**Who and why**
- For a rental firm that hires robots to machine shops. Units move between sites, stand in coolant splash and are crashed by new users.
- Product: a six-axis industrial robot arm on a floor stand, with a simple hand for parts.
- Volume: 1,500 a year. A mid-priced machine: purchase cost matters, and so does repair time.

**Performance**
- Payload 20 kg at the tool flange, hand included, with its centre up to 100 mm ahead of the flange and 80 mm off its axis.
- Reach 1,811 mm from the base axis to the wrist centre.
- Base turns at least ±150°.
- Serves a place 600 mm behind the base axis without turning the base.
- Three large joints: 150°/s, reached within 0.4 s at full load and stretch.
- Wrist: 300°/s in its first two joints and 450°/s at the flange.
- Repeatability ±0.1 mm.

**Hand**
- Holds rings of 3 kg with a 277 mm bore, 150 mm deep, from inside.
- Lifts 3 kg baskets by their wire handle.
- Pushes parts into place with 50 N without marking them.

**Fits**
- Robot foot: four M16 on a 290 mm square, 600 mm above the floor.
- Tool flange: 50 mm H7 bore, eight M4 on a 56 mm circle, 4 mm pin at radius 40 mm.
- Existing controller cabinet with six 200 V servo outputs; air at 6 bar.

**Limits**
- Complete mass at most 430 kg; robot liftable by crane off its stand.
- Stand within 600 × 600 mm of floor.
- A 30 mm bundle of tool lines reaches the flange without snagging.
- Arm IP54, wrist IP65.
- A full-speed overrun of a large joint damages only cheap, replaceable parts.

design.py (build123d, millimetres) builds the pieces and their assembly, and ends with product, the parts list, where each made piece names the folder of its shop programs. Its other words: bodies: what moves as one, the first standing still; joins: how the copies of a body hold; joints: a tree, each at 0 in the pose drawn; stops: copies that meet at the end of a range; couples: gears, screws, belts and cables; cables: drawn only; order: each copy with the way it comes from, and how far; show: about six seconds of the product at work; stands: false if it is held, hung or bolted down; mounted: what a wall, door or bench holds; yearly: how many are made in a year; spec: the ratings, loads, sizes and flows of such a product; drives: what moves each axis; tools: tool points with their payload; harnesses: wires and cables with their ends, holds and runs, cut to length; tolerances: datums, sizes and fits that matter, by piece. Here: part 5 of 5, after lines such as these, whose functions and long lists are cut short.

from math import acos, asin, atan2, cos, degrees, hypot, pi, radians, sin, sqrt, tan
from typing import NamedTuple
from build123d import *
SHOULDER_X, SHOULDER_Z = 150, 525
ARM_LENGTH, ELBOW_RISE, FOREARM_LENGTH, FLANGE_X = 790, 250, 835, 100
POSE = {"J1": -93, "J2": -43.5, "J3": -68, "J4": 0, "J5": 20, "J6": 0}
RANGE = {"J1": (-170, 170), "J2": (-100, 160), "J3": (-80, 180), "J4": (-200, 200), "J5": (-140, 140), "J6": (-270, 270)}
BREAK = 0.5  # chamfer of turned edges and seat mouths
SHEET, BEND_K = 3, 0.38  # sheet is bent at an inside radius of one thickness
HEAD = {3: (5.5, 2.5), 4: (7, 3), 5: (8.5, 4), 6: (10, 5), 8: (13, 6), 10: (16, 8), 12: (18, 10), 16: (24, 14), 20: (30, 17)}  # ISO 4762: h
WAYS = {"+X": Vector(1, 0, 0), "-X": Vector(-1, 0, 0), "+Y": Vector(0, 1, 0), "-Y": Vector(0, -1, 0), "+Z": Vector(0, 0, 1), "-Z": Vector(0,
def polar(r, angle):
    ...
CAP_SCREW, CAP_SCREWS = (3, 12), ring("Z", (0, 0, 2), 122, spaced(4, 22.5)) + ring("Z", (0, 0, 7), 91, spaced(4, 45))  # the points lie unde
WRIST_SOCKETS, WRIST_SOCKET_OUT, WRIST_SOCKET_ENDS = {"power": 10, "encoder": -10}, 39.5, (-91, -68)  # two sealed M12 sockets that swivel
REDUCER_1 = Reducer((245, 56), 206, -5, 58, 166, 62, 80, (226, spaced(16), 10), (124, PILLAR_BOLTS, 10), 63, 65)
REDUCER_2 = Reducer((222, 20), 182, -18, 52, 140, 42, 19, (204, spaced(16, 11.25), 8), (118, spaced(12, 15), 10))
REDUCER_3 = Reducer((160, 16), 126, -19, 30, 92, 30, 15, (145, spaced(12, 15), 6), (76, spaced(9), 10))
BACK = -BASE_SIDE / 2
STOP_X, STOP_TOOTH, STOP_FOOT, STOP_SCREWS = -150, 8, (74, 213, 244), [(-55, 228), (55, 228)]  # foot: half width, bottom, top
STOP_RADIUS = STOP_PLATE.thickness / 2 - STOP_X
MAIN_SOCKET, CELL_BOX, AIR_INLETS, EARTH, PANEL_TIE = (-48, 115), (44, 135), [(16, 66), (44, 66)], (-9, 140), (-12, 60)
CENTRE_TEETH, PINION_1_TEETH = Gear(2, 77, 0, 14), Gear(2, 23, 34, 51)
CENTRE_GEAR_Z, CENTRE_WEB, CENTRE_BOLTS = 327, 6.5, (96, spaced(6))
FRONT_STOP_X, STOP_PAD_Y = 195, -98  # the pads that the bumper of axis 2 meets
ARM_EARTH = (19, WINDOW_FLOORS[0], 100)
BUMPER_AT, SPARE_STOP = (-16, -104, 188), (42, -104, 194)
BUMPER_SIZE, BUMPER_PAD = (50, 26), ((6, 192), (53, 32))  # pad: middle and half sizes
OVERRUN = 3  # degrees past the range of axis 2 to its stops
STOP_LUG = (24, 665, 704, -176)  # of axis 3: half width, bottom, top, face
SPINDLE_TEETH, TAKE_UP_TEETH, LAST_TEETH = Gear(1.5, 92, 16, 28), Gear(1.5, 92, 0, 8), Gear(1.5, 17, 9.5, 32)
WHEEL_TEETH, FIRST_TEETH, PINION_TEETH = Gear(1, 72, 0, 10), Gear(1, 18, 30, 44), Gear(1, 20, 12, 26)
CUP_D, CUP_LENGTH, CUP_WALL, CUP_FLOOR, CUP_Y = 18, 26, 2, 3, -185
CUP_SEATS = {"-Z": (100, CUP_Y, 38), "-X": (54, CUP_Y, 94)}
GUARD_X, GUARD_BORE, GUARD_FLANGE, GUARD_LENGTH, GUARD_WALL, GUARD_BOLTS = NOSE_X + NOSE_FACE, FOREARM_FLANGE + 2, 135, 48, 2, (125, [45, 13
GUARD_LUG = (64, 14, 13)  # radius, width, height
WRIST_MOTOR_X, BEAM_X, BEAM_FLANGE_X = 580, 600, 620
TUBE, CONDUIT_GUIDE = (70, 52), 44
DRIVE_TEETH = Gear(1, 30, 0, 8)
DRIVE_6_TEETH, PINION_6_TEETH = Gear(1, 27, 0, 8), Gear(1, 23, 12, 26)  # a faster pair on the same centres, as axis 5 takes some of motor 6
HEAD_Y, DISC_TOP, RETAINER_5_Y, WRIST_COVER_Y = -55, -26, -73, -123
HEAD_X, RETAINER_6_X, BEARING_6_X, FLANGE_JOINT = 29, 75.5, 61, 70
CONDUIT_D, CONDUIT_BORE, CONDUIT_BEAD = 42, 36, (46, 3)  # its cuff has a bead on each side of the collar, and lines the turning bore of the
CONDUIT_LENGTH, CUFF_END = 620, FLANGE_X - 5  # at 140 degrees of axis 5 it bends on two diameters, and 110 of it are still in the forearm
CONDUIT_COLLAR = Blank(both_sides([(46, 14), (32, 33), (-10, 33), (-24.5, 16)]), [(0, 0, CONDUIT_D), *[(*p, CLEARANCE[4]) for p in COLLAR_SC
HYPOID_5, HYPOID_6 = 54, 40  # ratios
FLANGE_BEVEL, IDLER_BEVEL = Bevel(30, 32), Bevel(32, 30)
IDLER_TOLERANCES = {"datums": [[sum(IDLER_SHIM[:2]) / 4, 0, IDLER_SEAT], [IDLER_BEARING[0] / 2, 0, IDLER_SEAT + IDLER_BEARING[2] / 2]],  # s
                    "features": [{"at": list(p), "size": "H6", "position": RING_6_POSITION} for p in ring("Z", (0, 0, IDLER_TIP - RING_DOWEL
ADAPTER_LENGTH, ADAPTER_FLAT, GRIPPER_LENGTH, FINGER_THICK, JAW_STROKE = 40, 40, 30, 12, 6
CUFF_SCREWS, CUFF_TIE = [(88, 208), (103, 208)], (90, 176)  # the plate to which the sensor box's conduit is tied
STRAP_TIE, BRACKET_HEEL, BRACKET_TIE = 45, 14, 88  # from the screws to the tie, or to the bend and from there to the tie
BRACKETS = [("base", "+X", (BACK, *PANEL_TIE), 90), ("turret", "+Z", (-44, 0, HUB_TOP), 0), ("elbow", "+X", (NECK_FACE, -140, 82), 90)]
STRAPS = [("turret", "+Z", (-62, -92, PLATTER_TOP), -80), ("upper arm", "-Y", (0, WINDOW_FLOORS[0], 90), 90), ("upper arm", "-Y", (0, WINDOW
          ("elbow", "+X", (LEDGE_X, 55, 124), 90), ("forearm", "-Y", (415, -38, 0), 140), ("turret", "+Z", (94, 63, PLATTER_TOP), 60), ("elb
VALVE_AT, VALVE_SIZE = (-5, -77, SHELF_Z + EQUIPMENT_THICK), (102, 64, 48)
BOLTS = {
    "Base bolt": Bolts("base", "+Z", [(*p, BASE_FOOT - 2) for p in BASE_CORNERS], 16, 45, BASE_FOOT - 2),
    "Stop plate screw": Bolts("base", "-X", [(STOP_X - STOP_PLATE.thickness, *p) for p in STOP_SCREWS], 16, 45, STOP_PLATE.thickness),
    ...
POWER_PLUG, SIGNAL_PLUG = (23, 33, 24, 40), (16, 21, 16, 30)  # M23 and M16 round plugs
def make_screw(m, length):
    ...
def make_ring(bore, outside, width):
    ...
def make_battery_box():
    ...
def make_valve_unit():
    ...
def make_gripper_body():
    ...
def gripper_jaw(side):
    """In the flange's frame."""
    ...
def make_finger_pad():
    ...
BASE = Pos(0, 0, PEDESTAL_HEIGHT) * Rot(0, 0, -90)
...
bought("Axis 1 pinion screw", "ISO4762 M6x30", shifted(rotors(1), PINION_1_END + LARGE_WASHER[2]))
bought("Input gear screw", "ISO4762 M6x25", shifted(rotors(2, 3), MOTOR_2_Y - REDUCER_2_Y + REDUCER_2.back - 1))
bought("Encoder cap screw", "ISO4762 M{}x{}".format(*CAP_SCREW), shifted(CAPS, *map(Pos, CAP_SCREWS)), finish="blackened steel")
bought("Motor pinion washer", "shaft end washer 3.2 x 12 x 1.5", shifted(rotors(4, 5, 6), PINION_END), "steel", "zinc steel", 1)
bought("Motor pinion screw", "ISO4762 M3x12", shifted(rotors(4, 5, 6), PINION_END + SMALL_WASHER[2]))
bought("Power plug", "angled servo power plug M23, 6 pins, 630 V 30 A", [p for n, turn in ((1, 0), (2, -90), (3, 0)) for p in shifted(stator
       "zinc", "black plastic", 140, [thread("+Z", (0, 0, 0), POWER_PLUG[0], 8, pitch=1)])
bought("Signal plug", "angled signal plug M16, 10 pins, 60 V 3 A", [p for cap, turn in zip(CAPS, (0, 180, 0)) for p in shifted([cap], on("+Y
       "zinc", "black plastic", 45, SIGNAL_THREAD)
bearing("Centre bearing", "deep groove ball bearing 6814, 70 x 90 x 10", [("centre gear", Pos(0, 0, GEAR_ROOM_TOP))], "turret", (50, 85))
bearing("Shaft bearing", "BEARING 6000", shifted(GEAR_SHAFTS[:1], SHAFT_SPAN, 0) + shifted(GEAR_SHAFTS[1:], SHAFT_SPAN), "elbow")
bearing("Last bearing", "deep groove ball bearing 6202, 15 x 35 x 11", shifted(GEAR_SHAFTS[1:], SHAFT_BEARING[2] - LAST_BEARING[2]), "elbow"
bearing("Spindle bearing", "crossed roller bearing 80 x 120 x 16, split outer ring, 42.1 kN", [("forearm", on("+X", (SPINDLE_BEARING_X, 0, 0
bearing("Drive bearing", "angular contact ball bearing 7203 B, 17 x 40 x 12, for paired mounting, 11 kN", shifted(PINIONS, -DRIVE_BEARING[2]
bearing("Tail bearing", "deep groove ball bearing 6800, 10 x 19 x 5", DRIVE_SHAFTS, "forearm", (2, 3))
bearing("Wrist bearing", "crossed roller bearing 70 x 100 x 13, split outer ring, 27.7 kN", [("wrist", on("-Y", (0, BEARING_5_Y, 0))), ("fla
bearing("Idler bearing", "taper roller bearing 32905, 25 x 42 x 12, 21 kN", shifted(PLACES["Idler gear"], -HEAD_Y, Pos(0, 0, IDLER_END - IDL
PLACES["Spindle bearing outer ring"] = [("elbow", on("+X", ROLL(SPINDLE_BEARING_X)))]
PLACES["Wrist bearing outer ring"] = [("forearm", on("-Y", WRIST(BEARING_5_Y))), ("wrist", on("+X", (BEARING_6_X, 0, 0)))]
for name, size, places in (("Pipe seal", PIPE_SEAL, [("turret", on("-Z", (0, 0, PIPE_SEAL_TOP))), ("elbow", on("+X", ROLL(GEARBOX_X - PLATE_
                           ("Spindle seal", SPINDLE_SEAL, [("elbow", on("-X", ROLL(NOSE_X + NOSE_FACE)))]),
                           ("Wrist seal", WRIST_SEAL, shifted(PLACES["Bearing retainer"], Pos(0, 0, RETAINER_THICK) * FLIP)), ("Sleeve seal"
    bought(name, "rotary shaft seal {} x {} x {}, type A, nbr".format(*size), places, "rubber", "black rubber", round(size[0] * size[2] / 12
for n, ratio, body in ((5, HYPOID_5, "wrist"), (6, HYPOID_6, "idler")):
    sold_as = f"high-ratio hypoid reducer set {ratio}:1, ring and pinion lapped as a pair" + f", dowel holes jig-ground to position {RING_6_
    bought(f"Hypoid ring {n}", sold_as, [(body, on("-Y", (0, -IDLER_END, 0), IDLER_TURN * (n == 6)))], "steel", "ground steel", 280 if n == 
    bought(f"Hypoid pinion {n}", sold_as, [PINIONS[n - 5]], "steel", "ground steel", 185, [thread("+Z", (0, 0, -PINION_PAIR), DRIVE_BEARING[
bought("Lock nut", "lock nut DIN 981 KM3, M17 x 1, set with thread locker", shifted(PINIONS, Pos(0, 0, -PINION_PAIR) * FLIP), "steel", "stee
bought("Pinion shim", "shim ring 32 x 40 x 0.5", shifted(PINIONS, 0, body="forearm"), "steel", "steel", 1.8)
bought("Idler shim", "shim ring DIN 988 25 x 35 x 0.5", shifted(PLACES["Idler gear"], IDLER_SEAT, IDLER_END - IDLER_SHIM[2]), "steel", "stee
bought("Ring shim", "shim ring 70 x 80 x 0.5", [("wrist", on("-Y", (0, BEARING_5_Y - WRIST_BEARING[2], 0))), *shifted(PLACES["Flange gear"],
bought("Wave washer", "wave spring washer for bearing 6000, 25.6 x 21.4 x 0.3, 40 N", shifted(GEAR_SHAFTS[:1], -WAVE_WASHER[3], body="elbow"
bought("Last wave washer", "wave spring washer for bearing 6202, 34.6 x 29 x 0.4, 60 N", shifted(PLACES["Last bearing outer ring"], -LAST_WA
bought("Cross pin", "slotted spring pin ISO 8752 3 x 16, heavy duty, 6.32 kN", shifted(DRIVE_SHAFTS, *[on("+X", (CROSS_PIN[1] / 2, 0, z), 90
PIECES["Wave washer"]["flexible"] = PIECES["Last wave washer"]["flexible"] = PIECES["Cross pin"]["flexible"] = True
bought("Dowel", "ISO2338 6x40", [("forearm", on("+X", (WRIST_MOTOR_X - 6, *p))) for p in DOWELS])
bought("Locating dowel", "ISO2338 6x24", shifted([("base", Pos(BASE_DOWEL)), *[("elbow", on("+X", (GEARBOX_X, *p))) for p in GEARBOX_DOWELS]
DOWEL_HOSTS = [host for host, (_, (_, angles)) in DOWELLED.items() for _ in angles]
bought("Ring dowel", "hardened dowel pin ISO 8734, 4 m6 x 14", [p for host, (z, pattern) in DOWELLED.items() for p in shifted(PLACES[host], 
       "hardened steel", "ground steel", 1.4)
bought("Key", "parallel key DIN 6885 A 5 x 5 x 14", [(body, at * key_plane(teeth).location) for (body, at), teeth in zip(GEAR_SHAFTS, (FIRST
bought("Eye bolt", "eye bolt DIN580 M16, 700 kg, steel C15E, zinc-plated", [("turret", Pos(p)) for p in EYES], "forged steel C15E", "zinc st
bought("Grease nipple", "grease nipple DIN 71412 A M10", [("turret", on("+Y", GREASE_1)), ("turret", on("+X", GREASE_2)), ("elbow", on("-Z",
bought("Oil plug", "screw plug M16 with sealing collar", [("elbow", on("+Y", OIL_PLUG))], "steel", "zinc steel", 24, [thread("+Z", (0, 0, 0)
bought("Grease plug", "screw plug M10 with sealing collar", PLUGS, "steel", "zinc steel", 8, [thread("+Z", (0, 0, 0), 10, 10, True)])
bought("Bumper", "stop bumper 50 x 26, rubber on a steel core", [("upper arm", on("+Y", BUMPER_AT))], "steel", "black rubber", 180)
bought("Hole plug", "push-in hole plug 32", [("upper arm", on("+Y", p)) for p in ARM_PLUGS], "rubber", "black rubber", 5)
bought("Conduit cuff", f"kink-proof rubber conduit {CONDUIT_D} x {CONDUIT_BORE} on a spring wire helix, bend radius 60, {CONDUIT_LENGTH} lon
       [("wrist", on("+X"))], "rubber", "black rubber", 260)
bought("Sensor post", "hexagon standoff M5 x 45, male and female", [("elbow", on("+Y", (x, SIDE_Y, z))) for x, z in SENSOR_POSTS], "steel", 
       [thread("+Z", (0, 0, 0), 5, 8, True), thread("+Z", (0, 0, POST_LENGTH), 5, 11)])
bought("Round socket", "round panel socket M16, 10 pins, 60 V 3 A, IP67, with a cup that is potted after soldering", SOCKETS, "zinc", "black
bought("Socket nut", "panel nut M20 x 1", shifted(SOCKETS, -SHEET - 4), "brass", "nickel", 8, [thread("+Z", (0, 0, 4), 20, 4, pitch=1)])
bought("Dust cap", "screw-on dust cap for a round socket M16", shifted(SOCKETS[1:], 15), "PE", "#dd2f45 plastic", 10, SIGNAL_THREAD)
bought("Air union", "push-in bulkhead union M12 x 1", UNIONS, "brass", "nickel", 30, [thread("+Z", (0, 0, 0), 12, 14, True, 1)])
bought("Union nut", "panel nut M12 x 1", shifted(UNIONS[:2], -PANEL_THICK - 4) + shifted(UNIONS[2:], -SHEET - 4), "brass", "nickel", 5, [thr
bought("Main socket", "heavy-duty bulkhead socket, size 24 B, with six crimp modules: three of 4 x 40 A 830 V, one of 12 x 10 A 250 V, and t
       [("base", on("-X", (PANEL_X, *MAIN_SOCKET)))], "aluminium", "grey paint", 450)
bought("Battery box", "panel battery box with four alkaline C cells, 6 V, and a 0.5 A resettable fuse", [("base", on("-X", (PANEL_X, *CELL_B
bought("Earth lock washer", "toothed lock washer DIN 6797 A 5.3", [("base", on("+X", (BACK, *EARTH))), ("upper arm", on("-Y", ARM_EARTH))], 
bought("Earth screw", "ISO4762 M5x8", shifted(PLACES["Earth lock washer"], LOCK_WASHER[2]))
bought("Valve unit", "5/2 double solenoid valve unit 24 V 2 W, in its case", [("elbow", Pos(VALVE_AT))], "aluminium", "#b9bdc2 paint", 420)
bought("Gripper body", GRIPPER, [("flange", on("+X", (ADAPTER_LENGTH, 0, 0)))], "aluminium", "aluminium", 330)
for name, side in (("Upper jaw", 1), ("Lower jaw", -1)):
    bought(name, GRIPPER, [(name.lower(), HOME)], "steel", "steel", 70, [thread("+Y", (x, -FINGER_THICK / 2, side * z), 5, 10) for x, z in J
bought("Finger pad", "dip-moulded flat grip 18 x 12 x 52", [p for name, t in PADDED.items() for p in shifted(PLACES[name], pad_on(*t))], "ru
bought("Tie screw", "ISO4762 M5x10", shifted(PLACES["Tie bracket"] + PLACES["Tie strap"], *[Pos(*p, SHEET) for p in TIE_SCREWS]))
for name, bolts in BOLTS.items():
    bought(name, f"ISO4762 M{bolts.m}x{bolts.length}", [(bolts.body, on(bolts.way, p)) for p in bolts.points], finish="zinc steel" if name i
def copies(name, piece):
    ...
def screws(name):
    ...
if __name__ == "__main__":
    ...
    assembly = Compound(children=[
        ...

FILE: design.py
        *copies("Battery box", make_battery_box()),  # Battery box
        *copies("Earth lock washer", make_ring(*LOCK_WASHER)),  # Earth lock washer
        *copies("Earth screw", make_screw(5, 8)),  # Earth screw
        *copies("Valve unit", make_valve_unit()),  # Valve unit
        *copies("Gripper body", make_gripper_body()),  # Gripper body
        *copies("Upper jaw", gripper_jaw(1)),  # Upper jaw
        *copies("Lower jaw", gripper_jaw(-1)),  # Lower jaw
        *copies("Finger pad", make_finger_pad()),  # Finger pad
        *copies("Tie screw", make_screw(5, 10)),  # Tie screw
        *screws("Base bolt"),  # Base bolt
        *screws("Connector plate screw"),  # Connector plate screw
        *screws("Main socket screw"),  # Main socket screw
        *screws("Battery box screw"),  # Battery box screw
        *screws("Axis 1 carrier bolt"),  # Axis 1 carrier bolt
        *screws("Axis 1 case bolt"),  # Axis 1 case bolt
        *screws("Centre gear screw"),  # Centre gear screw
        *screws("Axis 1 motor screw"),  # Axis 1 motor screw
        *screws("Axis 2 motor screw"),  # Axis 2 motor screw
        *screws("Axis 2 case bolt"),  # Axis 2 case bolt
        *screws("Cable cover screw"),  # Cable cover screw
        *screws("Axis 2 carrier bolt"),  # Axis 2 carrier bolt
        *screws("Axis 3 carrier bolt"),  # Axis 3 carrier bolt
        *screws("Bumper screw"),  # Bumper screw
        *screws("Axis 3 case bolt"),  # Axis 3 case bolt
        *screws("Axis 3 motor screw"),  # Axis 3 motor screw
        *screws("Axis 4 motor screw"),  # Axis 4 motor screw
        *screws("Gearbox plate screw"),  # Gearbox plate screw
        *screws("Nose ring screw"),  # Nose ring screw
        *screws("Connector box screw"),  # Connector box screw
        *screws("Sensor box screw"),  # Sensor box screw
        *screws("Equipment plate screw"),  # Equipment plate screw
        *screws("Valve screw"),  # Valve screw
        *screws("Spindle gear screw"),  # Spindle gear screw
        *screws("Forearm bolt"),  # Forearm bolt
        *screws("Motor plate screw"),  # Motor plate screw
        *screws("Wrist motor screw"),  # Wrist motor screw
        *screws("Beam bolt"),  # Beam bolt
        *screws("Beam outer bolt"),  # Beam outer bolt
        *screws("Cover top screw"),  # Cover top screw
        *screws("Cover bottom screw"),  # Cover bottom screw
        *screws("Axis 5 retainer screw"),  # Axis 5 retainer screw
        *screws("Wrist cover screw"),  # Wrist cover screw
        *screws("Axis 5 ring screw"),  # Axis 5 ring screw
        *screws("Axis 6 ring screw"),  # Axis 6 ring screw
        *screws("Wrist head screw"),  # Wrist head screw
        *screws("Axis 6 retainer screw"),  # Axis 6 retainer screw
        *screws("Flange screw"),  # Flange screw
        *screws("Adapter screw"),  # Adapter screw
        *screws("Gripper screw"),  # Gripper screw
        *screws("Left prong screw"),  # Left prong screw
        *screws("Right prong screw"),  # Right prong screw
        *screws("Long finger screw"),  # Long finger screw
        *screws("Short finger screw"),  # Short finger screw
        *screws("Stop plate screw"),  # Stop plate screw
        *screws("Stop bolt"),  # Stop bolt
        *screws("Clamp plate screw"),  # Clamp plate screw
        *screws("Upper sleeve screw"),  # Upper sleeve screw
        *screws("Lower sleeve screw"),  # Lower sleeve screw
        *screws("Collar screw"),  # Collar screw
        *screws("Mark plate screw"),  # Mark plate screw
        *screws("Wire guard screw"),  # Wire guard screw
        *screws("Lower cup screw"),  # Lower cup screw
        *screws("Upper cup screw"),  # Upper cup screw
        *screws("Cuff plate screw"),  # Cuff plate screw
    ])


# ================================================================ order of assembly
def names(what):
    """The copies meant by "Piece" or "Piece-2"."""
    return [f"{what}-{k + 1}" for k in range(len(PLACES[what]))] if what in PLACES else [what]


def place_of(copy):
    name, _, number = copy.rpartition("-")
    return PLACES[name][int(number) - 1]


def point(frame, at=(0, 0, 0)):
    return [round(v, 3) for v in (frame * Pos(at)).position]


def direction(frame, way):
    return [round(v, 6) for v in ((frame * Pos(WAYS.get(way, way))).position - frame.position).normalized()]


def put(way, travel, *what):
    """One step; the way is in the frame of the first copy's link."""
    all_copies = [c for w in what for c in names(w)]
    return {"put": all_copies, "from": direction(FRAME[place_of(all_copies[0])[0]], way), "travel": travel}


def fasten(name):
    return put(BOLTS[name].way, BOLTS[name].length + 25, name)


def led_in(name, *moves, body=None):
    """Copies that come round a corner: the moves from their place outward, in their link's frame."""
    frame = FRAME[body or place_of(names(name)[0])[0]]
    return {"put": names(name), "path": [[round(v, 3) for v in Vector(point(frame, move)) - frame.position] for move in moves]}


def group(name, body, way, travel, *steps):
    return [{"group": name, "steps": list(steps)}, {"put": [f"@{name}"], "from": direction(FRAME[body], way), "travel": travel}]


def rings(name, number=1):
    return f"{name} inner ring-{number}", f"{name} outer ring-{number}"


def motor_parts(name, number):
    return [f"{name} {part}-{number}" for part in ("housing", "stator", "rotor", "seal", "brake", "encoder", "cap") if f"{name} {part}" in PLACES]


def reducer_parts(n):
    return [f"Reducer {n} {part}" for part in ("case", "main bearing", "carrier", "disc", "crank", "centre bearing inner ring", "centre bearing outer ring") if f"Reducer {n} {part}" in PLACES]


def dowels_in(host, way, travel=20):
    return put(way, travel, *[copy for copy, piece in zip(names("Ring dowel"), DOWEL_HOSTS) if piece == host])


def tie_on(kind, number):
    index = number + (len(BRACKETS) if kind == "strap" else 0)
    way = (BRACKETS + STRAPS)[index - 1][1]
    return [put(way, 25, f"Tie {kind}-{number}"), put(way, 20, f"Tie screw-{2 * index - 1}", f"Tie screw-{2 * index}")]


def geared_motor(n, name, number, *gear):
    body, way = MOTORS[n][:2]
    back = {"+": "-", "-": "+"}[way[0]] + way[1]
    capped = [] if n > 3 else [put(back, 40, *names("Encoder cap screw")[(n - 1) * len(CAP_SCREWS):n * len(CAP_SCREWS)])]
    return group(f"motor {n}", body, back, 40 if n > 3 else 90, put(way, 0, *motor_parts(name, number)), *capped, *[put(way, 60, g) for g in gear])


def wrist_motor(n):
    pinion = "Axis 6 pinion-1" if n == 6 else f"Motor pinion-{n - 3}"
    return geared_motor(n, "Wrist motor", n - 3, f"Wrist motor O-ring-{n - 3}", pinion, f"Motor pinion washer-{n - 3}", f"Motor pinion screw-{n - 3}")


def own_way(copy, way, travel):
    body, at = place_of(copy)
    return {"put": [copy], "from": direction(FRAME[body] * at, way), "travel": travel}


def gear_shaft(k, name, moves, *steps):
    """Its wheel and 6000 bearings are pressed on at the bench. The housing is warmed to 80 C, so that the front bearing slides into its seat with no load on its balls."""
    pressed = [put("+X", 0, name), own_way(f"Key-{k}", "+Z", 10), put("+X", 60, f"Gear wheel-{k}"), put("+X", 20, *rings("Shaft bearing", 2 * k - 1)), *steps]
    return [{"group": name.lower(), "steps": pressed}, led_in(f"@{name.lower()}", *moves, body="elbow")]


def drive_shaft(k):
    built = group(f"drive shaft {k + 4}", "forearm", "-X", 240, put("-X", 0, f"Hypoid pinion {k + 4}"), put("-X", 80, *rings("Drive bearing", 2 * k - 1)), put("-X", 70, f"Inner spacer-{k}"), put("-X", 70, f"Outer spacer-{k}"),
                  put("-X", 50, *rings("Drive bearing", 2 * k)), put("-X", 40, f"Lock nut-{k}"), put("-X", 30, f"Drive shaft-{k}"), put("+Y", 25, f"Cross pin-{2 * k}"),
                  put("-X", 35, ("Drive wheel", "Axis 6 wheel")[k - 1]), put("+Y", 25, f"Cross pin-{2 * k - 1}"), put("-X", 15, *rings("Tail bearing", k)))
    return [put("-X", 200, f"Pinion shim-{k}"), *built, put("-X", 150, f"Thrust ring-{k}")]


def padded(finger, pad, way):
    return group(f"finger {pad}", "flange", way, 60, put(way, 0, finger), own_way(f"Finger pad-{pad}", "+X", 60))


ORDER = [
    put("+Z", 0, "Pedestal foot"), put("+Z", 30, "Pedestal column"), put("+Z", 30, "Pedestal top"), *[own_way(c, "+X", 200) for c in names("Gusset")],
    # base and axis 1
    put("+Z", 30, "Base"), fasten("Base bolt"), put("-X", 40, "Stop plate"), fasten("Stop plate screw"), put("+Z", 20, "Locating dowel-1"),
    put("+Z", 20, "Cable pipe"), put("+Z", 140, "Base O-ring", "Pipe O-ring"), put("+Z", 140, *reducer_parts(1)), fasten("Axis 1 carrier bolt"), put("+Z", 90, "Reducer 1 O-ring"),
    put("+Z", 80, "Reducer 1 input gear"), put("+Z", 60, "Centre gear"), fasten("Centre gear screw"), put("+Z", 40, *rings("Centre bearing")),
    *group("turret", "turret", "+Z", 90, put("+Z", 0, "Turret"), put("-Z", 70, "Pipe seal-1"), fasten("Stop bolt")), fasten("Axis 1 case bolt"),
    put("+Z", 30, "Eye bolt"), put("+Z", 20, "Grease plug-3"), put("+Y", 20, "Grease nipple-1"), put("+X", 20, "Grease nipple-2"), *tie_on("bracket", 2), *tie_on("strap", 1), *tie_on("strap", 6),
    put("+Z", 20, "Motor O-ring-1"), *geared_motor(1, "Main motor", 1, "Axis 1 pinion", "Axis 1 pinion washer", "Axis 1 pinion screw"), fasten("Axis 1 motor screw"),
    # axis 2
    put("-Y", 20, "Reducer 2 O-ring"), put("-Y", 50, *reducer_parts(2)), fasten("Axis 2 case bolt"), put("-Y", 20, "Arm O-ring-1"), put("-Y", 60, "Upper arm"), fasten("Axis 2 carrier bolt"),
    put("+Y", 50, "Motor O-ring-2"), *geared_motor(2, "Main motor", 2, "Reducer 2 input gear", "Input gear screw-1"), fasten("Axis 2 motor screw"),
    put("+Y", 20, "Bumper"), fasten("Bumper screw"), put("+Y", 20, "Hole plug"), put("-Y", 90, "Grease plug-1", "Grease plug-2"),
    *tie_on("strap", 2), *tie_on("strap", 3), put("-Y", 20, "Earth lock washer-2"), put("-Y", 20, "Earth screw-2"),
    # the elbow with axis 4 is built on the bench, and goes on with reducer 3
    *group("elbow", "elbow", "+Y", 40, put("+X", 0, "Elbow housing"), put("+X", 30, *rings("Spindle bearing")), put("+X", 30, "Nose ring"), fasten("Nose ring screw"), put("+X", 30, "Spindle seal"),
           put("+X", 170, "Spindle"), dowels_in("Spindle", "-X", 70), put("-X", 120, "Spindle sleeve"),
           *gear_shaft(1, "First shaft", [(-90, 0, 0)], put("-X", 20, *rings("Shaft bearing", 2))),
           *gear_shaft(2, "Last shaft", [(-9, 0, 0), (0, 0, 7), (-90, 0, 0)]),  # it passes the first shaft's rear bearing and wheel off its axis
           *group("spindle gears", "forearm", "-X", 70, put("-X", 0, "Spindle gear"), put("-X", 15, "Take-up spring"), put("-X", 15, "Take-up gear")), put("-X", 40, "Keeper"), fasten("Spindle gear screw"),
           # The spindle gears can't pass the last bearing, so it follows them, warmed to 120 C to slide onto its journal.
           put("-X", 20, *rings("Last bearing")), put("-X", 20, "Locating dowel-2", "Locating dowel-3"),
           *group("gearbox plate", "elbow", "-X", 30, put("+X", 0, "Gearbox plate"), put("+X", 20, "Pipe seal-2"), put("+X", 20, "Wave washer", "Last wave washer"), put("-X", 20, "Grease plug-4")),
           fasten("Gearbox plate screw"), put("-X", 20, "Grease plug-5"), put("+X", 30, "Wire guard"), fasten("Wire guard screw"),
           put("-Z", 20, "Crush cup-1"), fasten("Lower cup screw"), put("-X", 20, "Crush cup-2"), fasten("Upper cup screw"),
           *wrist_motor(4), fasten("Axis 4 motor screw"), put("+Y", 20, "Oil plug"), put("-Z", 20, "Grease nipple-3"), put("-Y", 20, "Reducer 3 O-ring"), put("-Y", 50, *reducer_parts(3)), fasten("Axis 3 case bolt"), put("-Y", 20, "Arm O-ring-2")),
    fasten("Axis 3 carrier bolt"), put("+Y", 120, "Motor O-ring-3"), geared_motor(3, "Elbow motor", 1, "Reducer 3 input gear", "Input gear screw-2")[0],
    led_in("@motor 3", (0, 62, 0), (0, 0, -40), (0, 200, 0), body="elbow"), put("+Y", 240, "Axis 3 motor screw"),
    *tie_on("bracket", 3), *tie_on("strap", 7), *tie_on("strap", 4),
    # forearm and wrist
    put("+X", 50, "Forearm"), put("+X", 400, "Forearm bolt"), led_in("Coil sleeve-1", (20, 0, 0), (0, 0, 60)), fasten("Upper sleeve screw"), led_in("Coil sleeve-2", (20, 0, 0), (0, 0, -60)), fasten("Lower sleeve screw"),
    put("+X", 20, "Motor plate"), put("+X", 40, "Dowel"), fasten("Motor plate screw"), *tie_on("strap", 5),
    *group("wrist beam", "forearm", "+X", 30, put("+X", 0, "Wrist beam"), put("+Y", 40, *rings("Wrist bearing", 1)), put("+Y", 30, "Bearing retainer-1"), fasten("Axis 5 retainer screw"), put("+Y", 20, "Wrist seal-1"),
           *group("wrist hub", "wrist", "+Y", 40, put("-Y", 0, "Wrist hub"), dowels_in("Wrist hub", "-Y")),
           put("+Y", 20, *rings("Idler bearing", 1)), put("+Y", 20, "Idler shim-1"), put("+Y", 50, "Idler gear"), put("-Y", 70, "Idler spacer"), put("-Y", 70, *rings("Idler bearing", 2)),
           put("-Y", 60, "Idler shim-2"), put("-Y", 60, "Ring shim-1"), put("-Y", 60, "Hypoid ring 5"), fasten("Axis 5 ring screw"),
           dowels_in("Idler gear", "-Y", 60), put("-Y", 60, "Hypoid ring 6"), fasten("Axis 6 ring screw"), *drive_shaft(1), *drive_shaft(2), put("-X", 150, "Clamp plate"), put("-X", 150, "Clamp plate screw"),
           put("-Y", 20, "Wrist cover"), fasten("Wrist cover screw"), put("-Y", 20, "Grease plug-6", "Grease plug-7")),
    fasten("Beam bolt"), fasten("Beam outer bolt"), *wrist_motor(5), *wrist_motor(6), led_in("Wrist motor screw", (-240, 0, 0), (0, -160, 0)),
    *group("wrist head", "wrist", "+Y", 40, put("+X", 0, "Wrist head"), put("+X", 60, "Sleeve seal"), put("+X", 60, "Flange gear"), dowels_in("Flange gear", "+X"), put("+X", 30, "Ring shim-2"), put("+X", 30, *rings("Wrist bearing", 2)),
           put("+X", 20, "Bearing retainer-2"), fasten("Axis 6 retainer screw"), put("+X", 20, "Wrist seal-2"), put("+X", 30, "Tool flange"), fasten("Flange screw"),
           put("+Z", 20, "Grease plug-8"), put("+Y", 20, "Mark plate"), fasten("Mark plate screw")),
    fasten("Wrist head screw"), *group("conduit", "wrist", "-X", 100, put("-X", 0, "Conduit collar"), put("+X", 15, "Conduit cuff")), fasten("Collar screw"),
    # sockets, plugs and the harness, then the covers
    *group("connector box", "elbow", "-Z", 120, put("+Y", 0, "Connector box"), put("-Y", 20, "Box hanger"), put("+Y", 20, "Round socket-1"), put("-Y", 20, "Socket nut-1"), put("+Y", 20, "Air union-3"), put("-Y", 20, "Union nut-3")),
    fasten("Connector box screw"), put("+Y", 20, "Cuff plate"), fasten("Cuff plate screw"), put("+Y", 20, "Sensor post"),
    *group("sensor box", "elbow", "+Y", 60, put("+Y", 0, "Sensor box"), put("-X", 20, "Round socket-2"), put("+X", 15, "Socket nut-2"), put("-X", 20, "Dust cap")), fasten("Sensor box screw"),
    *group("connector plate", "base", "-X", 120, put("-X", 0, "Connector plate"), put("-X", 30, "Main socket"), fasten("Main socket screw"), put("-X", 30, "Battery box"), fasten("Battery box screw"),
           put("-X", 20, "Air union-1", "Air union-2"), put("+X", 20, "Union nut-1", "Union nut-2"), put("+X", 20, "Earth lock washer-1"), put("+X", 20, "Earth screw-1"), *tie_on("bracket", 1)),
    # The connector plate is wired while it hangs off the base on the harness's slack, and is closed afterwards
    *[own_way(c, "+Z", 15) for c in names("Power plug") + names("Signal plug")], fasten("Connector plate screw"),
    led_in("Cable cover", (-10, 0, 0), (0, 0, 262), (0, 340, 0)), fasten("Cable cover screw"), led_in("Left cover", (0, 10, 0), (25, 0, 0), (0, 120, 0)), put("-Y", 130, "Right cover"), fasten("Cover top screw"), fasten("Cover bottom screw"),
    # the user's valve and gripper
    put("+Z", 20, "Equipment plate"), fasten("Equipment plate screw"), put("+Z", 20, "Valve unit"), fasten("Valve screw"),
    *group("adapter", "flange", "+X", 20, put("+X", 0, "Gripper adapter"), dowels_in("Gripper adapter", "-X")), fasten("Adapter screw"), put("+X", 20, "Gripper body", "Upper jaw", "Lower jaw"), fasten("Gripper screw"),
    *padded("Long finger", 3, "+Y"), fasten("Long finger screw"), *padded("Short finger", 4, "+Y"), fasten("Short finger screw"),
    *padded("Left prong-1", 1, "+Y"), fasten("Left prong screw"), *padded("Right prong-1", 2, "-Y"), put("-Y", 30, "Hook"), fasten("Right prong screw"),
]

# Seals, plugs, pads, the 6 mm dowels and the k5 journals of ball bearings are drawn at their nominal size, without the oversize that holds them
JOINS = [
    *[["Pedestal column-1", other, "weld"] for other in ("Pedestal foot-1", "Pedestal top-1", *names("Gusset"))],  # MAG fillet welds
    *[[plate, gusset, "weld"] for plate in ("Pedestal top-1", "Pedestal foot-1") for gusset in names("Gusset")],
    ["Box hanger-1", "Connector box-1", "weld"],
    *[[a, b, "press"] for a, b in (
        ("Pipe seal-1", "Turret-1"), ("Pipe seal-2", "Gearbox plate-1"), ("Spindle seal-1", "Nose ring-1"), ("Wrist seal-1", "Bearing retainer-1"), ("Wrist seal-2", "Bearing retainer-2"), ("Sleeve seal-1", "Wrist head-1"), ("Conduit cuff-1", "Conduit collar-1"),
        ("Gear wheel-1", "First shaft-1"), ("Gear wheel-2", "Last shaft-1"), ("Centre bearing inner ring-1", "Reducer 1 input gear-1"),
        *zip(names("Shaft bearing inner ring"), ["First shaft-1"] * 2 + ["Last shaft-1"]), ("Last bearing inner ring-1", "Last shaft-1"), *zip(names("Shaft bearing outer ring")[::2], ["Elbow housing-1"] * 2),
        *zip(names("Drive bearing inner ring"), ["Hypoid pinion 5-1"] * 2 + ["Hypoid pinion 6-1"] * 2),
        *zip(names("Tail bearing inner ring"), names("Drive shaft")), *zip(names("Idler bearing outer ring"), ["Wrist hub-1"] * 2), *zip(names("Locating dowel"), ["Base-1"] + ["Elbow housing-1"] * 2),
        *zip(names("Cross pin"), ["Drive shaft-1"] * 2 + ["Drive shaft-2"] * 2), *zip(names("Cross pin"), ["Drive wheel-1", "Hypoid pinion 5-1", "Axis 6 wheel-1", "Hypoid pinion 6-1"]),
        *zip(names("Dowel"), ["Motor plate-1"] * 2), *zip(names("Hole plug"), ["Upper arm-1"] * 3),
        *zip(names("Ring dowel"), [f"{host}-1" for host in DOWEL_HOSTS]), *zip(names("Finger pad"), ["Left prong-1", "Right prong-1", "Long finger-1", "Short finger-1"]))],
]


# ================================================================ joints and drives
def hinge(name, parent, child, at, way):
    joint = {"name": name, "type": "hinge", "on": parent, "moves": child, "at": point(FRAME[child], at), "axis": direction(FRAME[child], way)}
    return joint | ({"range": [limit - POSE[name] for limit in RANGE[name]]} if name in RANGE else {})


def couple(follows, drive, ratio, follower, driver, unit=False):
    return {"follows": follows, "drive": drive, "ratio": ratio, "between": [follower, driver]} | ({"unit": True} if unit else {})


LINKS = ["base", "turret", "upper arm", "elbow", "forearm", "wrist", "flange"]
JOINTS = [
    *[hinge(name, parent, child, (0, 0, 0), way) for name, parent, child, way in zip(POSE, LINKS, LINKS[1:], ("+Z", "+Y", "-Y", "+X", "-Y", "+X"))],
    *[hinge(f"rotor {n}", body, f"rotor {n}", at, "+" + way[1]) for n, (body, way, at, *_) in MOTORS.items()],
    hinge("centre gear", "turret", "centre gear", (0, 0, CENTRE_GEAR_Z), "+Z"),
    *[hinge(body, "elbow", body, at.position, "+X") for body, at in GEAR_SHAFTS],
    *[hinge(body, "forearm", body, at.position, "+X") for body, at in DRIVE_SHAFTS],
    hinge("idler", "wrist", "idler", (0, HEAD_Y, 0), "+Y"),
    *[{"name": jaw, "type": "slide", "on": "flange", "moves": jaw, "at": point(TOOL, (ADAPTER_LENGTH + GRIPPER_LENGTH - 8, 0, 0)), "axis": direction(TOOL, way), "range": [0, JAW_STROKE]}
      for jaw, way in (("upper jaw", "+Z"), ("lower jaw", "-Z"))],
]
# The controller keeps the ranges; an overrun of a main axis ends on a stop.
STOP_1 = 180 - degrees(asin((STOP_TOOTH + HEAD[BOLTS["Stop bolt"].m][0] / 2) / STOP_RADIUS))

STOP_2 = degrees(atan2(BUMPER_AT[2], BUMPER_AT[0]) + acos((FRONT_STOP_X + BUMPER_SIZE[0] / 2 - SHOULDER_X) / hypot(BUMPER_AT[0], BUMPER_AT[2])))
CUP_RIMS = [Vector(at) + WAYS[way] * CUP_LENGTH + WAYS[side] * (CUP_D / 2 - BREAK) for (way, at), side in zip(CUP_SEATS.items(), ("-X", "+Z"))]  # where the lug first touches
STOP_3 = [side * (degrees(asin(STOP_LUG[0] / hypot(p.X, p.Z))) - 180) + degrees(atan2(p.X, p.Z)) for p, side in zip(CUP_RIMS, (1, -1))]
STOPS = [{"joint": joint, "at": round(angle - POSE[joint], 1), "between": between} for joint, angles, between in (
    ("J1", (-STOP_1, STOP_1), ["Stop bolt-1", "Stop plate-1"]), ("J2", (RANGE["J2"][0] - OVERRUN, STOP_2), ["Bumper-1", "Turret-1"]),
    ("J3", STOP_3[:1], ["Crush cup-1", "Upper arm-1"]), ("J3", STOP_3[1:], ["Crush cup-2", "Upper arm-1"])) for angle in angles]
COUPLES = [
    couple("centre gear", "J1", -REDUCER_1.ratio, "Reducer 1 input gear-1", "Reducer 1 crank-1", True),
    couple("rotor 1", "centre gear", -CENTRE_TEETH.teeth / PINION_1_TEETH.teeth, "Axis 1 pinion-1", "Centre gear-1"),
    couple("rotor 2", "J2", REDUCER_2.ratio, "Reducer 2 input gear-1", "Reducer 2 carrier-1", True),
    couple("rotor 3", "J3", REDUCER_3.ratio, "Reducer 3 input gear-1", "Reducer 3 carrier-1", True),
    couple("last shaft", "J4", -SPINDLE_TEETH.teeth / LAST_TEETH.teeth, "Last shaft-1", "Spindle gear-1"),
    couple("first shaft", "last shaft", -WHEEL_TEETH.teeth / FIRST_TEETH.teeth, "First shaft-1", "Gear wheel-2"),
    couple("rotor 4", "first shaft", -WHEEL_TEETH.teeth / PINION_TEETH.teeth, "Motor pinion-1", "Gear wheel-1"),
    couple("shaft 5", "J5", HYPOID_5, "Hypoid pinion 5-1", "Hypoid ring 5-1", True),
    couple("rotor 5", "shaft 5", -DRIVE_TEETH.teeth / PINION_TEETH.teeth, "Motor pinion-2", "Drive wheel-1"),
    couple("idler", "J6", FLANGE_BEVEL.teeth / IDLER_BEVEL.teeth, "Idler gear-1", "Flange gear-1"),
    couple("shaft 6", "idler", HYPOID_6, "Hypoid pinion 6-1", "Hypoid ring 6-1", True),
    couple("rotor 6", "shaft 6", -DRIVE_6_TEETH.teeth / PINION_6_TEETH.teeth, "Axis 6 pinion-1", "Axis 6 wheel-1"),
]
# Peak torques are the controller's limits, set by the gears, bearings and bolts; the motors could give more.
DRIVES = [
    *[{"joint": joint, "by": [f"{motor} stator-{k}", f"{motor} rotor-{k}"], "rated": rated, "peak": peak, "speed": speed, "brake": True} | ({"with": "J5"} if joint == "J6" else {})
      for joint, motor, k, rated, peak, speed in (
        ("J1", "Main motor", 1, 980, 2450, 195), ("J2", "Main motor", 2, 1150, 3000, 175), ("J3", "Elbow motor", 1, 412, 1000, 180),
        ("J4", "Wrist motor", 1, 90, 140, 360), ("J5", "Wrist motor", 2, 70, 140, 360), ("J6", "Wrist motor", 3, 35, 90, 550))],
    *[{"joint": jaw.lower(), "by": ["Gripper body-1", f"{jaw}-1"], "rated": 150, "peak": 150, "speed": 100} for jaw in ("Upper jaw", "Lower jaw")],
]


# ================================================================ wiring
# The controller stands in a cabinet of its own; its emergency stop cuts the amplifiers and the brake supply. All rails but the 6 V come in at the main socket:
#   200 V three-phase from the six-axis amplifier: U, V, W and earth to each motor. Rated and at the torque limits, 10 and 29 A on axes 1 and 2 and 7 and 13 A on axis 3
#     pass 40 A contacts; 2.7 and 7 A on axes 4 to 6 pass 10 A contacts
#   24 V from the brake outputs: a pair to each motor's spring brake, 0.8 A at most
#   5 V from the encoder inputs: a cable with a supply pair and a data pair to each encoder, 0.2 A, in a module of their own; each screen has a contact at both ends
#   6 V from the fused battery box in the base: a pair to each encoder, which keeps its count with the cabinet off or unplugged
#   earth: to the connector plate and the upper arm by ring lugs, and to turret, elbow and forearm through their motors' housings
#   24 V, 0.5 A from the robot's I/O: the tool socket, which feeds the gripper's valve, and the socket of the sensor box
# Air at 6 bar: inlet 2 feeds the valve, whose two hoses open and shut the gripper; inlet 1 is a spare line to the connector box.
def end(copy, by, at, out, **more):
    """A harness end, in that copy's own frame."""
    body, place = place_of(copy)
    return {"on": copy, "by": by, "at": point(FRAME[body] * place, at), "out": direction(FRAME[body] * place, out), "row": direction(FRAME[body] * place, "+Y" if "X" in out else "+X")} | more


def plug(copy, size, by, socket):
    return end(copy, by, (size[3], 0, size[2]), "+X", on=socket, drawn=copy, keyed="numbered sleeves")


def grid(columns, rows, pitch, shift=0):
    return [((k % columns - (columns - 1) / 2) * pitch, (k // columns - (rows - 1) / 2) * pitch + shift) for k in range(columns * rows)]


def contacts(copy, by, z, modules):
    """Each module's contacts are numbered after its letter."""
    body, place = place_of(copy)
    return end(copy, by, (0, 0, z), "-Z", pins={f"{letter}{k + 1}": point(FRAME[body] * place, (*p, z)) for letter, points in modules.items() for k, p in enumerate(points)})


def tie_at(copy, at, along):
    body, place = place_of(copy)
    return {"tie": copy, "at": point(FRAME[body] * place, at), "along": direction(FRAME[body] * place, along)}


def tie(copy, bundle):
    at, along = ((BRACKET_HEEL + bundle / 2, 0, BRACKET_TIE), "+Z") if "bracket" in copy else ((STRAP_TIE, 0, SHEET + bundle / 2), "+X")
    return tie_at(copy, at, along)


def via(body, *points):
    return [point(FRAME[body], p) for p in points]


def sleeved(*run, cover="sleeve"):
    return {"via": list(run), "cover": cover}


# The wrist's wires climb the wire guard from tie to tie, and lie from there in four loose turns round the coil sleeve
GUARD_LAY = GUARD_BORE / 2 + GUARD_WALL + 4.5
CLIMB = [(x, *polar(GUARD_LAY + 0.5, a)) for x, a in ((213, 30), (225, 60))]
COIL = [(248 + 0.07 * a, *polar(54 if a < 270 else 52, a)) for a in range(135, 1545, 45)]
HOSE_LOOP = [(-108, -80, 156), (-120, -72, 188), (-62, -48, 212), (0, -26, 226)]  # the gripper's hoses pay out from it as the conduit bends
MODULE_PITCH = 14.7
MAIN_MODULES = {letter: grid(*layout, (k - 2.5) * MODULE_PITCH) for k, (letter, layout) in enumerate(zip("ABCDEF", [*[(4, 1, 7.5)] * 3, (6, 2, 5), (7, 3, 4), (10, 3, 3)]))} | {"PE": grid(2, 1, 12, -50)}
ARM_ENDS = {
    "main": contacts("Main socket-1", "ferrule", -12, MAIN_MODULES),
    "battery": end("Battery box-1", "Micro-Fit 2x6", (0, 0, -20), "-Z"),
    "earth": {"on": "Earth screw-1", "by": "ring M5", "at": point(BASE, (BACK, *EARTH)), "out": direction(BASE, "-Z"), "row": direction(BASE, "+X")},
    "arm earth": {"on": "Earth screw-2", "by": "ring M5", "at": point(ARM, ARM_EARTH), "out": direction(ARM, "+Z"), "row": direction(ARM, "-Y")},
    **{f"air{k}": end(f"Air union-{k}", "fitting", (0, 0, -14), "-Z", after="Union nut-1") for k in (1, 2)},
    "air3": end("Air union-3", "fitting", (0, 0, -14), "-Z"), "air4": end("Valve unit-1", "fitting", (36, VALVE_SIZE[1] / 2, 10), "+Y"),
    **{f"power{k + 1}": plug(f"Power plug-{k + 1}", POWER_PLUG, "M23 6", c) for k, c in enumerate(names("Main motor housing") + names("Elbow motor housing"))},
    **{f"encoder{k + 1}": plug(f"Signal plug-{k + 1}", SIGNAL_PLUG, "M17 10", c) for k, c in enumerate(names("Main motor cap") + names("Elbow motor cap"))},
    **{f"{kind}{n}": end(f"Wrist motor housing-{n - 3}", by, (WRIST_SOCKETS[kind], -WRIST_SOCKET_OUT, WRIST_SOCKET_ENDS[n == 4]), "+Z" if n == 4 else "-Z", keyed="numbered sleeves", fitted_in_place=True)
       for n in (4, 5, 6) for kind, by in (("power", "M12 power 6"), ("encoder", "M12 8"))},
    "tool": contacts("Round socket-1", "solder", -14, {"": grid(2, 2, 4)}), "sensor": contacts("Round socket-2", "solder", -14, {"": grid(2, 2, 4)}),
}
ARM_HOLDS = {
    "panel": tie("Tie bracket-1", 20), "hub": tie("Tie bracket-2", 20), "motors": tie("Tie strap-6", 11), "turret": tie("Tie strap-1", 17), "shoulder": tie("Tie strap-2", 17), "arm": tie("Tie strap-3", 17),
    "elbow": tie("Tie bracket-3", 17), "box": tie("Tie strap-7", 17), "ledge": tie("Tie strap-4", 10), "forearm": tie("Tie strap-5", 10),
    "cuff": tie_at("Cuff plate-1", (*CUFF_TIE, -6.5), "+X"), "lug": tie_at("Wire guard-1", (GUARD_LUG[0] - 5.2, -1, 10), (0, 5, 1)), "guard": tie_at("Wire guard-1", (3, GUARD_LAY, GUARD_LENGTH - 3.5), (-2, 0, 1)),
}
ARM_RUNS = [
    ["main", 105, "panel"], ["battery", 115, "panel"], ["earth", 125, *via("base", (-140, -9, 100)), "panel"], ["air1", 92, "panel"], ["air2", 110, "panel"],
    ["panel", 495, *via("base", (-24, -4, 110), (0, 0, 190), (0, 0, 360)), "hub"],  # greased and without a sleeve, so that each wire twists on its own with axis 1
    sleeved("hub", 305, *via("turret", (-4, 6, 500), (28, 12, 480), (58, 10, 410), (96, 50, 372)), "motors"),
    sleeved("motors", 205, *via("turret", (132, 160, 380), (100, 204, 420)), "power1"),
    sleeved("motors", 330, *via("turret", (112, 160, 390), (70, 165, 470), (66, 166, 580)), "encoder1", cover="ties"),
    sleeved("motors", 150, *via("turret", (146, 140, 385), (150, 112, 418)), "power2"),
    ["motors", 240, *via("turret", (124, 170, 362), (96, 232, 410), (92, 226, 448)), "encoder2"],
    sleeved("hub", 295, *via("turret", (-26, -8, 505), (-52, -40, 500), (-62, -52, 440), (-61, -85, 378)), "turret"),
    sleeved("turret", 450, *via("turret", (-10, -220, 385), (90, -240, 450)), *via("upper arm", (0, -205, 60)), "shoulder"),
    ["shoulder", 70, *via("upper arm", (10, -186, 162), (19, -181, 146)), "arm earth"],
    sleeved("shoulder", 575, *via("upper arm", (0, -195, 230), (0, -222, 450), (0, -250, 640)), "arm"),
    sleeved("arm", 530, *via("upper arm", (10, -275, 770)), *via("elbow", (56, -290, 70), (190, -262, 106), (258, -200, 106)), "elbow"),
    sleeved("elbow", 240, *via("elbow", (152, -136, 86), (132, -118, 36), (104, -80, 12)), "box"),
    sleeved("box", 340, *via("elbow", (125, 20, -10), (160, -20, -35), (135, -92, -60), (85, -86, -102)), "power3"),
    ["box", 165, *via("elbow", (102, 24, -22), (70, 42, -58)), "encoder3"],
    sleeved("box", 120, *via("elbow", (100, 10, 12), (122, 8, 30)), "power4"),
    ["box", 130, *via("elbow", (100, 16, 12), (124, 22, 30)), "encoder4"],
    ["box", 110, "tool"], ["box", 110, "air3"],
    ["box", 280, *via("elbow", (78, 40, 36), (40, 48, 80), (28, 10, 142)), "air4"],
    sleeved("box", 300, *via("elbow", (82, 52, 40), (40, 70, 76), (28, 82, 122), (52, 93, 165)), "cuff", cover="conduit 10"),
    ["cuff", 150, *via("elbow", (128, 83, 182), (150, 85, 186), (180, 98, 176)), "sensor"],
    sleeved("box", 285, *via("elbow", (118, 40, 14), (172, 56, 50), (198, 55, 108)), "ledge"),
    sleeved("ledge", 80, "lug", 95, *via("forearm", *CLIMB), "guard", 1420, *via("forearm", *COIL), "forearm"),
    ["forearm", 70, "power5"], ["forearm", 75, "encoder5"], ["forearm", 95, "power6"], ["forearm", 110, "encoder6"],
]

ARM_WIRES, ARM_CABLES = [["PE", f"main.PE{k}", f"{stud}.1", "AWG14 flex PTFE green-yellow"] for k, stud in enumerate(("earth", "arm earth"), 1)], []
for n, module, first, gauge, amps in ((1, "A", 1, 14, 10), (2, "B", 1, 14, 10), (3, "C", 1, 16, 7), (4, "D", 1, 20, 2.7), (5, "D", 5, 20, 2.7), (6, "D", 9, 20, 2.7)):
    leads = [(f"U{n}", gauge, "red", amps), (f"V{n}", gauge, "white", amps), (f"W{n}", gauge, "black", amps), ("PE", gauge, "green-yellow", 0), (f"BRAKE{n}+", 22, "yellow", 0.8), (f"BRAKE{n}-", 22, "blue", 0.8)]
    pins = [*[f"{module}{first + k}" for k in range(4)], f"E{2 * n - 1}", f"E{2 * n}"]
    ARM_WIRES += [[net, f"main.{pins[k]}", f"power{n}.{k + 1}", f"AWG{size} flex PTFE 600 V {colour}", load] for k, (net, size, colour, load) in enumerate(leads)]
    ARM_WIRES += [["BATTERY+", f"battery.{n}", f"encoder{n}.5", "AWG26 flex PTFE brown", 0.01], ["BATTERY-", f"battery.{n + 6}", f"encoder{n}.6", "AWG26 flex PTFE black", 0.01]]
    cores = [("+5V", 1, "red", 0.2), ("0V", 2, "black", 0.2), (f"DATA{n}+", 3, "white", 0.01), (f"DATA{n}-", 4, "blue", 0.01), ("SCREEN", 7, "screen", 0)]
    section, across = (0.25, 3.5) if n > 4 else (0.14, 3.2)  # the wrist's encoders have the longest way for their 5 V
    ARM_CABLES += [{"kind": f"2x2x{section} screened FEP robot cable", "d": across, "from": "main", "to": f"encoder{n}",
                    "cores": [[net, f"F{5 * n + k - 4}", str(pin), colour, load] for k, (net, pin, colour, load) in enumerate(cores)]}]
TOOL_LINES = [("+24V", "brown", 0.5), ("0V", "blue", 0.5), ("GRIP", "black", 0.1), ("RELEASE", "white", 0.1)]
for socket, first, lines in (("tool", 13, TOOL_LINES), ("sensor", 17, [*TOOL_LINES[:2], ("IN1", "black", 0.01), ("IN2", "white", 0.01)])):
    ARM_WIRES += [[net, f"main.E{first + k}", f"{socket}.{k + 1}", f"AWG24 flex PTFE {colour}", load] for k, (net, colour, load) in enumerate(lines)]
ARM_CABLES += [{"kind": "PU hose 6x4 black", "d": 6, "from": f"air{k}", "to": f"air{k + 2}"} for k in (1, 2)]

HARNESSES = [
    {"name": "Arm", "after": "Signal plug-3", "ends": ARM_ENDS, "holds": ARM_HOLDS, "runs": ARM_RUNS, "wires": ARM_WIRES, "cables": ARM_CABLES},
    {"name": "Valve lead",
     "ends": {"socket": plug("Signal plug-4", SIGNAL_PLUG, "M17 10", "Round socket-1"), "valve": end("Valve unit-1", "M8 4", (-22, VALVE_SIZE[1] / 2, 26), "+Y")},
     "runs": [sleeved("socket", 230, *via("elbow", (72, 104, 118), (42, 62, 158)), "valve", cover="grey sleeve")],
     "cables": [{"kind": "4x0.25 cable", "d": 4.8, "from": "socket", "to": "valve", "cores": [[net, str(k + 1), str(k + 1), colour, load] for k, (net, colour, load) in enumerate(TOOL_LINES)]}]},
    {"name": "Gripper hoses", "after": "Adapter screw-1",
     "ends": {"valve": end("Valve unit-1", "fitting", (-VALVE_SIZE[0] / 2, 4, 10), "-X", pitch=12), "gripper": end("Gripper body-1", "fitting", (0, 0, 0), "-Z", pitch=12)},
     "runs": [["valve", 1240, *via("elbow", *HOSE_LOOP), *via("forearm", (70, 0, 0), (620, 0, 0), (780, 0, -4)), *via("wrist", (35, 0, 0)), "gripper"]],
     "cables": [{"kind": "PU hose 4x2.5 yellow", "d": 4, "from": "valve", "to": "gripper"} for _ in range(2)]},
]
CONDUIT_WAY = [("forearm", (FOREARM_LENGTH + CUFF_END - CONDUIT_LENGTH, 0, (CONDUIT_D - TUBE[1]) / 2), "+X"), ("forearm", (BEAM_X, 0, (CONDUIT_D - CONDUIT_GUIDE) / 2), (12, 0, -1)),
               ("wrist", (HEAD_X - CONDUIT_COLLAR.thickness - CONDUIT_BEAD[1], 0, 0), "+X")]
CONDUIT = {"d": CONDUIT_D, "finish": "black rubber", "through": [[body, point(FRAME[body], at), direction(FRAME[body], way)] for body, at, way in CONDUIT_WAY]}


product = {
    "name": "Six-axis handling robot, 20 kg, on its pedestal",
    "yearly": 1500,
    "pieces": PIECES,
    "bodies": {body: [c for name in PLACES for c in names(name) if place_of(c)[0] == body] for body in FRAME},
    "joins": JOINS,
    "tolerances": {"Idler gear": IDLER_TOLERANCES},
    "joints": JOINTS,
    "stops": STOPS,
    "couples": COUPLES,
    "drives": DRIVES,
    "tools": [{"on": "Tool flange-1", "at": point(TOOL), "payload_kg": 20}],
    "order": ORDER,
    "harnesses": HARNESSES,
    "cables": [CONDUIT],
    "show": [
        {"move": {"J2": 70, "J3": 55, "J5": -70}, "seconds": 1.4},
        {"move": {"upper jaw": JAW_STROKE, "lower jaw": JAW_STROKE}, "seconds": 0.3},
        {"move": {"J1": 70, "J2": 35, "J3": 75, "J4": 90, "J5": 30, "J6": -120}, "seconds": 1.4},
        {"move": {"J1": 175, "J2": 75, "J3": 70, "J4": 180, "J5": 40, "J6": 160}, "seconds": 1.5},
        {"move": {"upper jaw": 0, "lower jaw": 0}, "seconds": 0.3},
        {"move": dict.fromkeys(POSE, 0), "seconds": 1.6},
    ],
    "stands": False,
    "mounted": ["Pedestal foot-1"],
    "spec": {"grams": 250000 + 132000 + 2500},
}
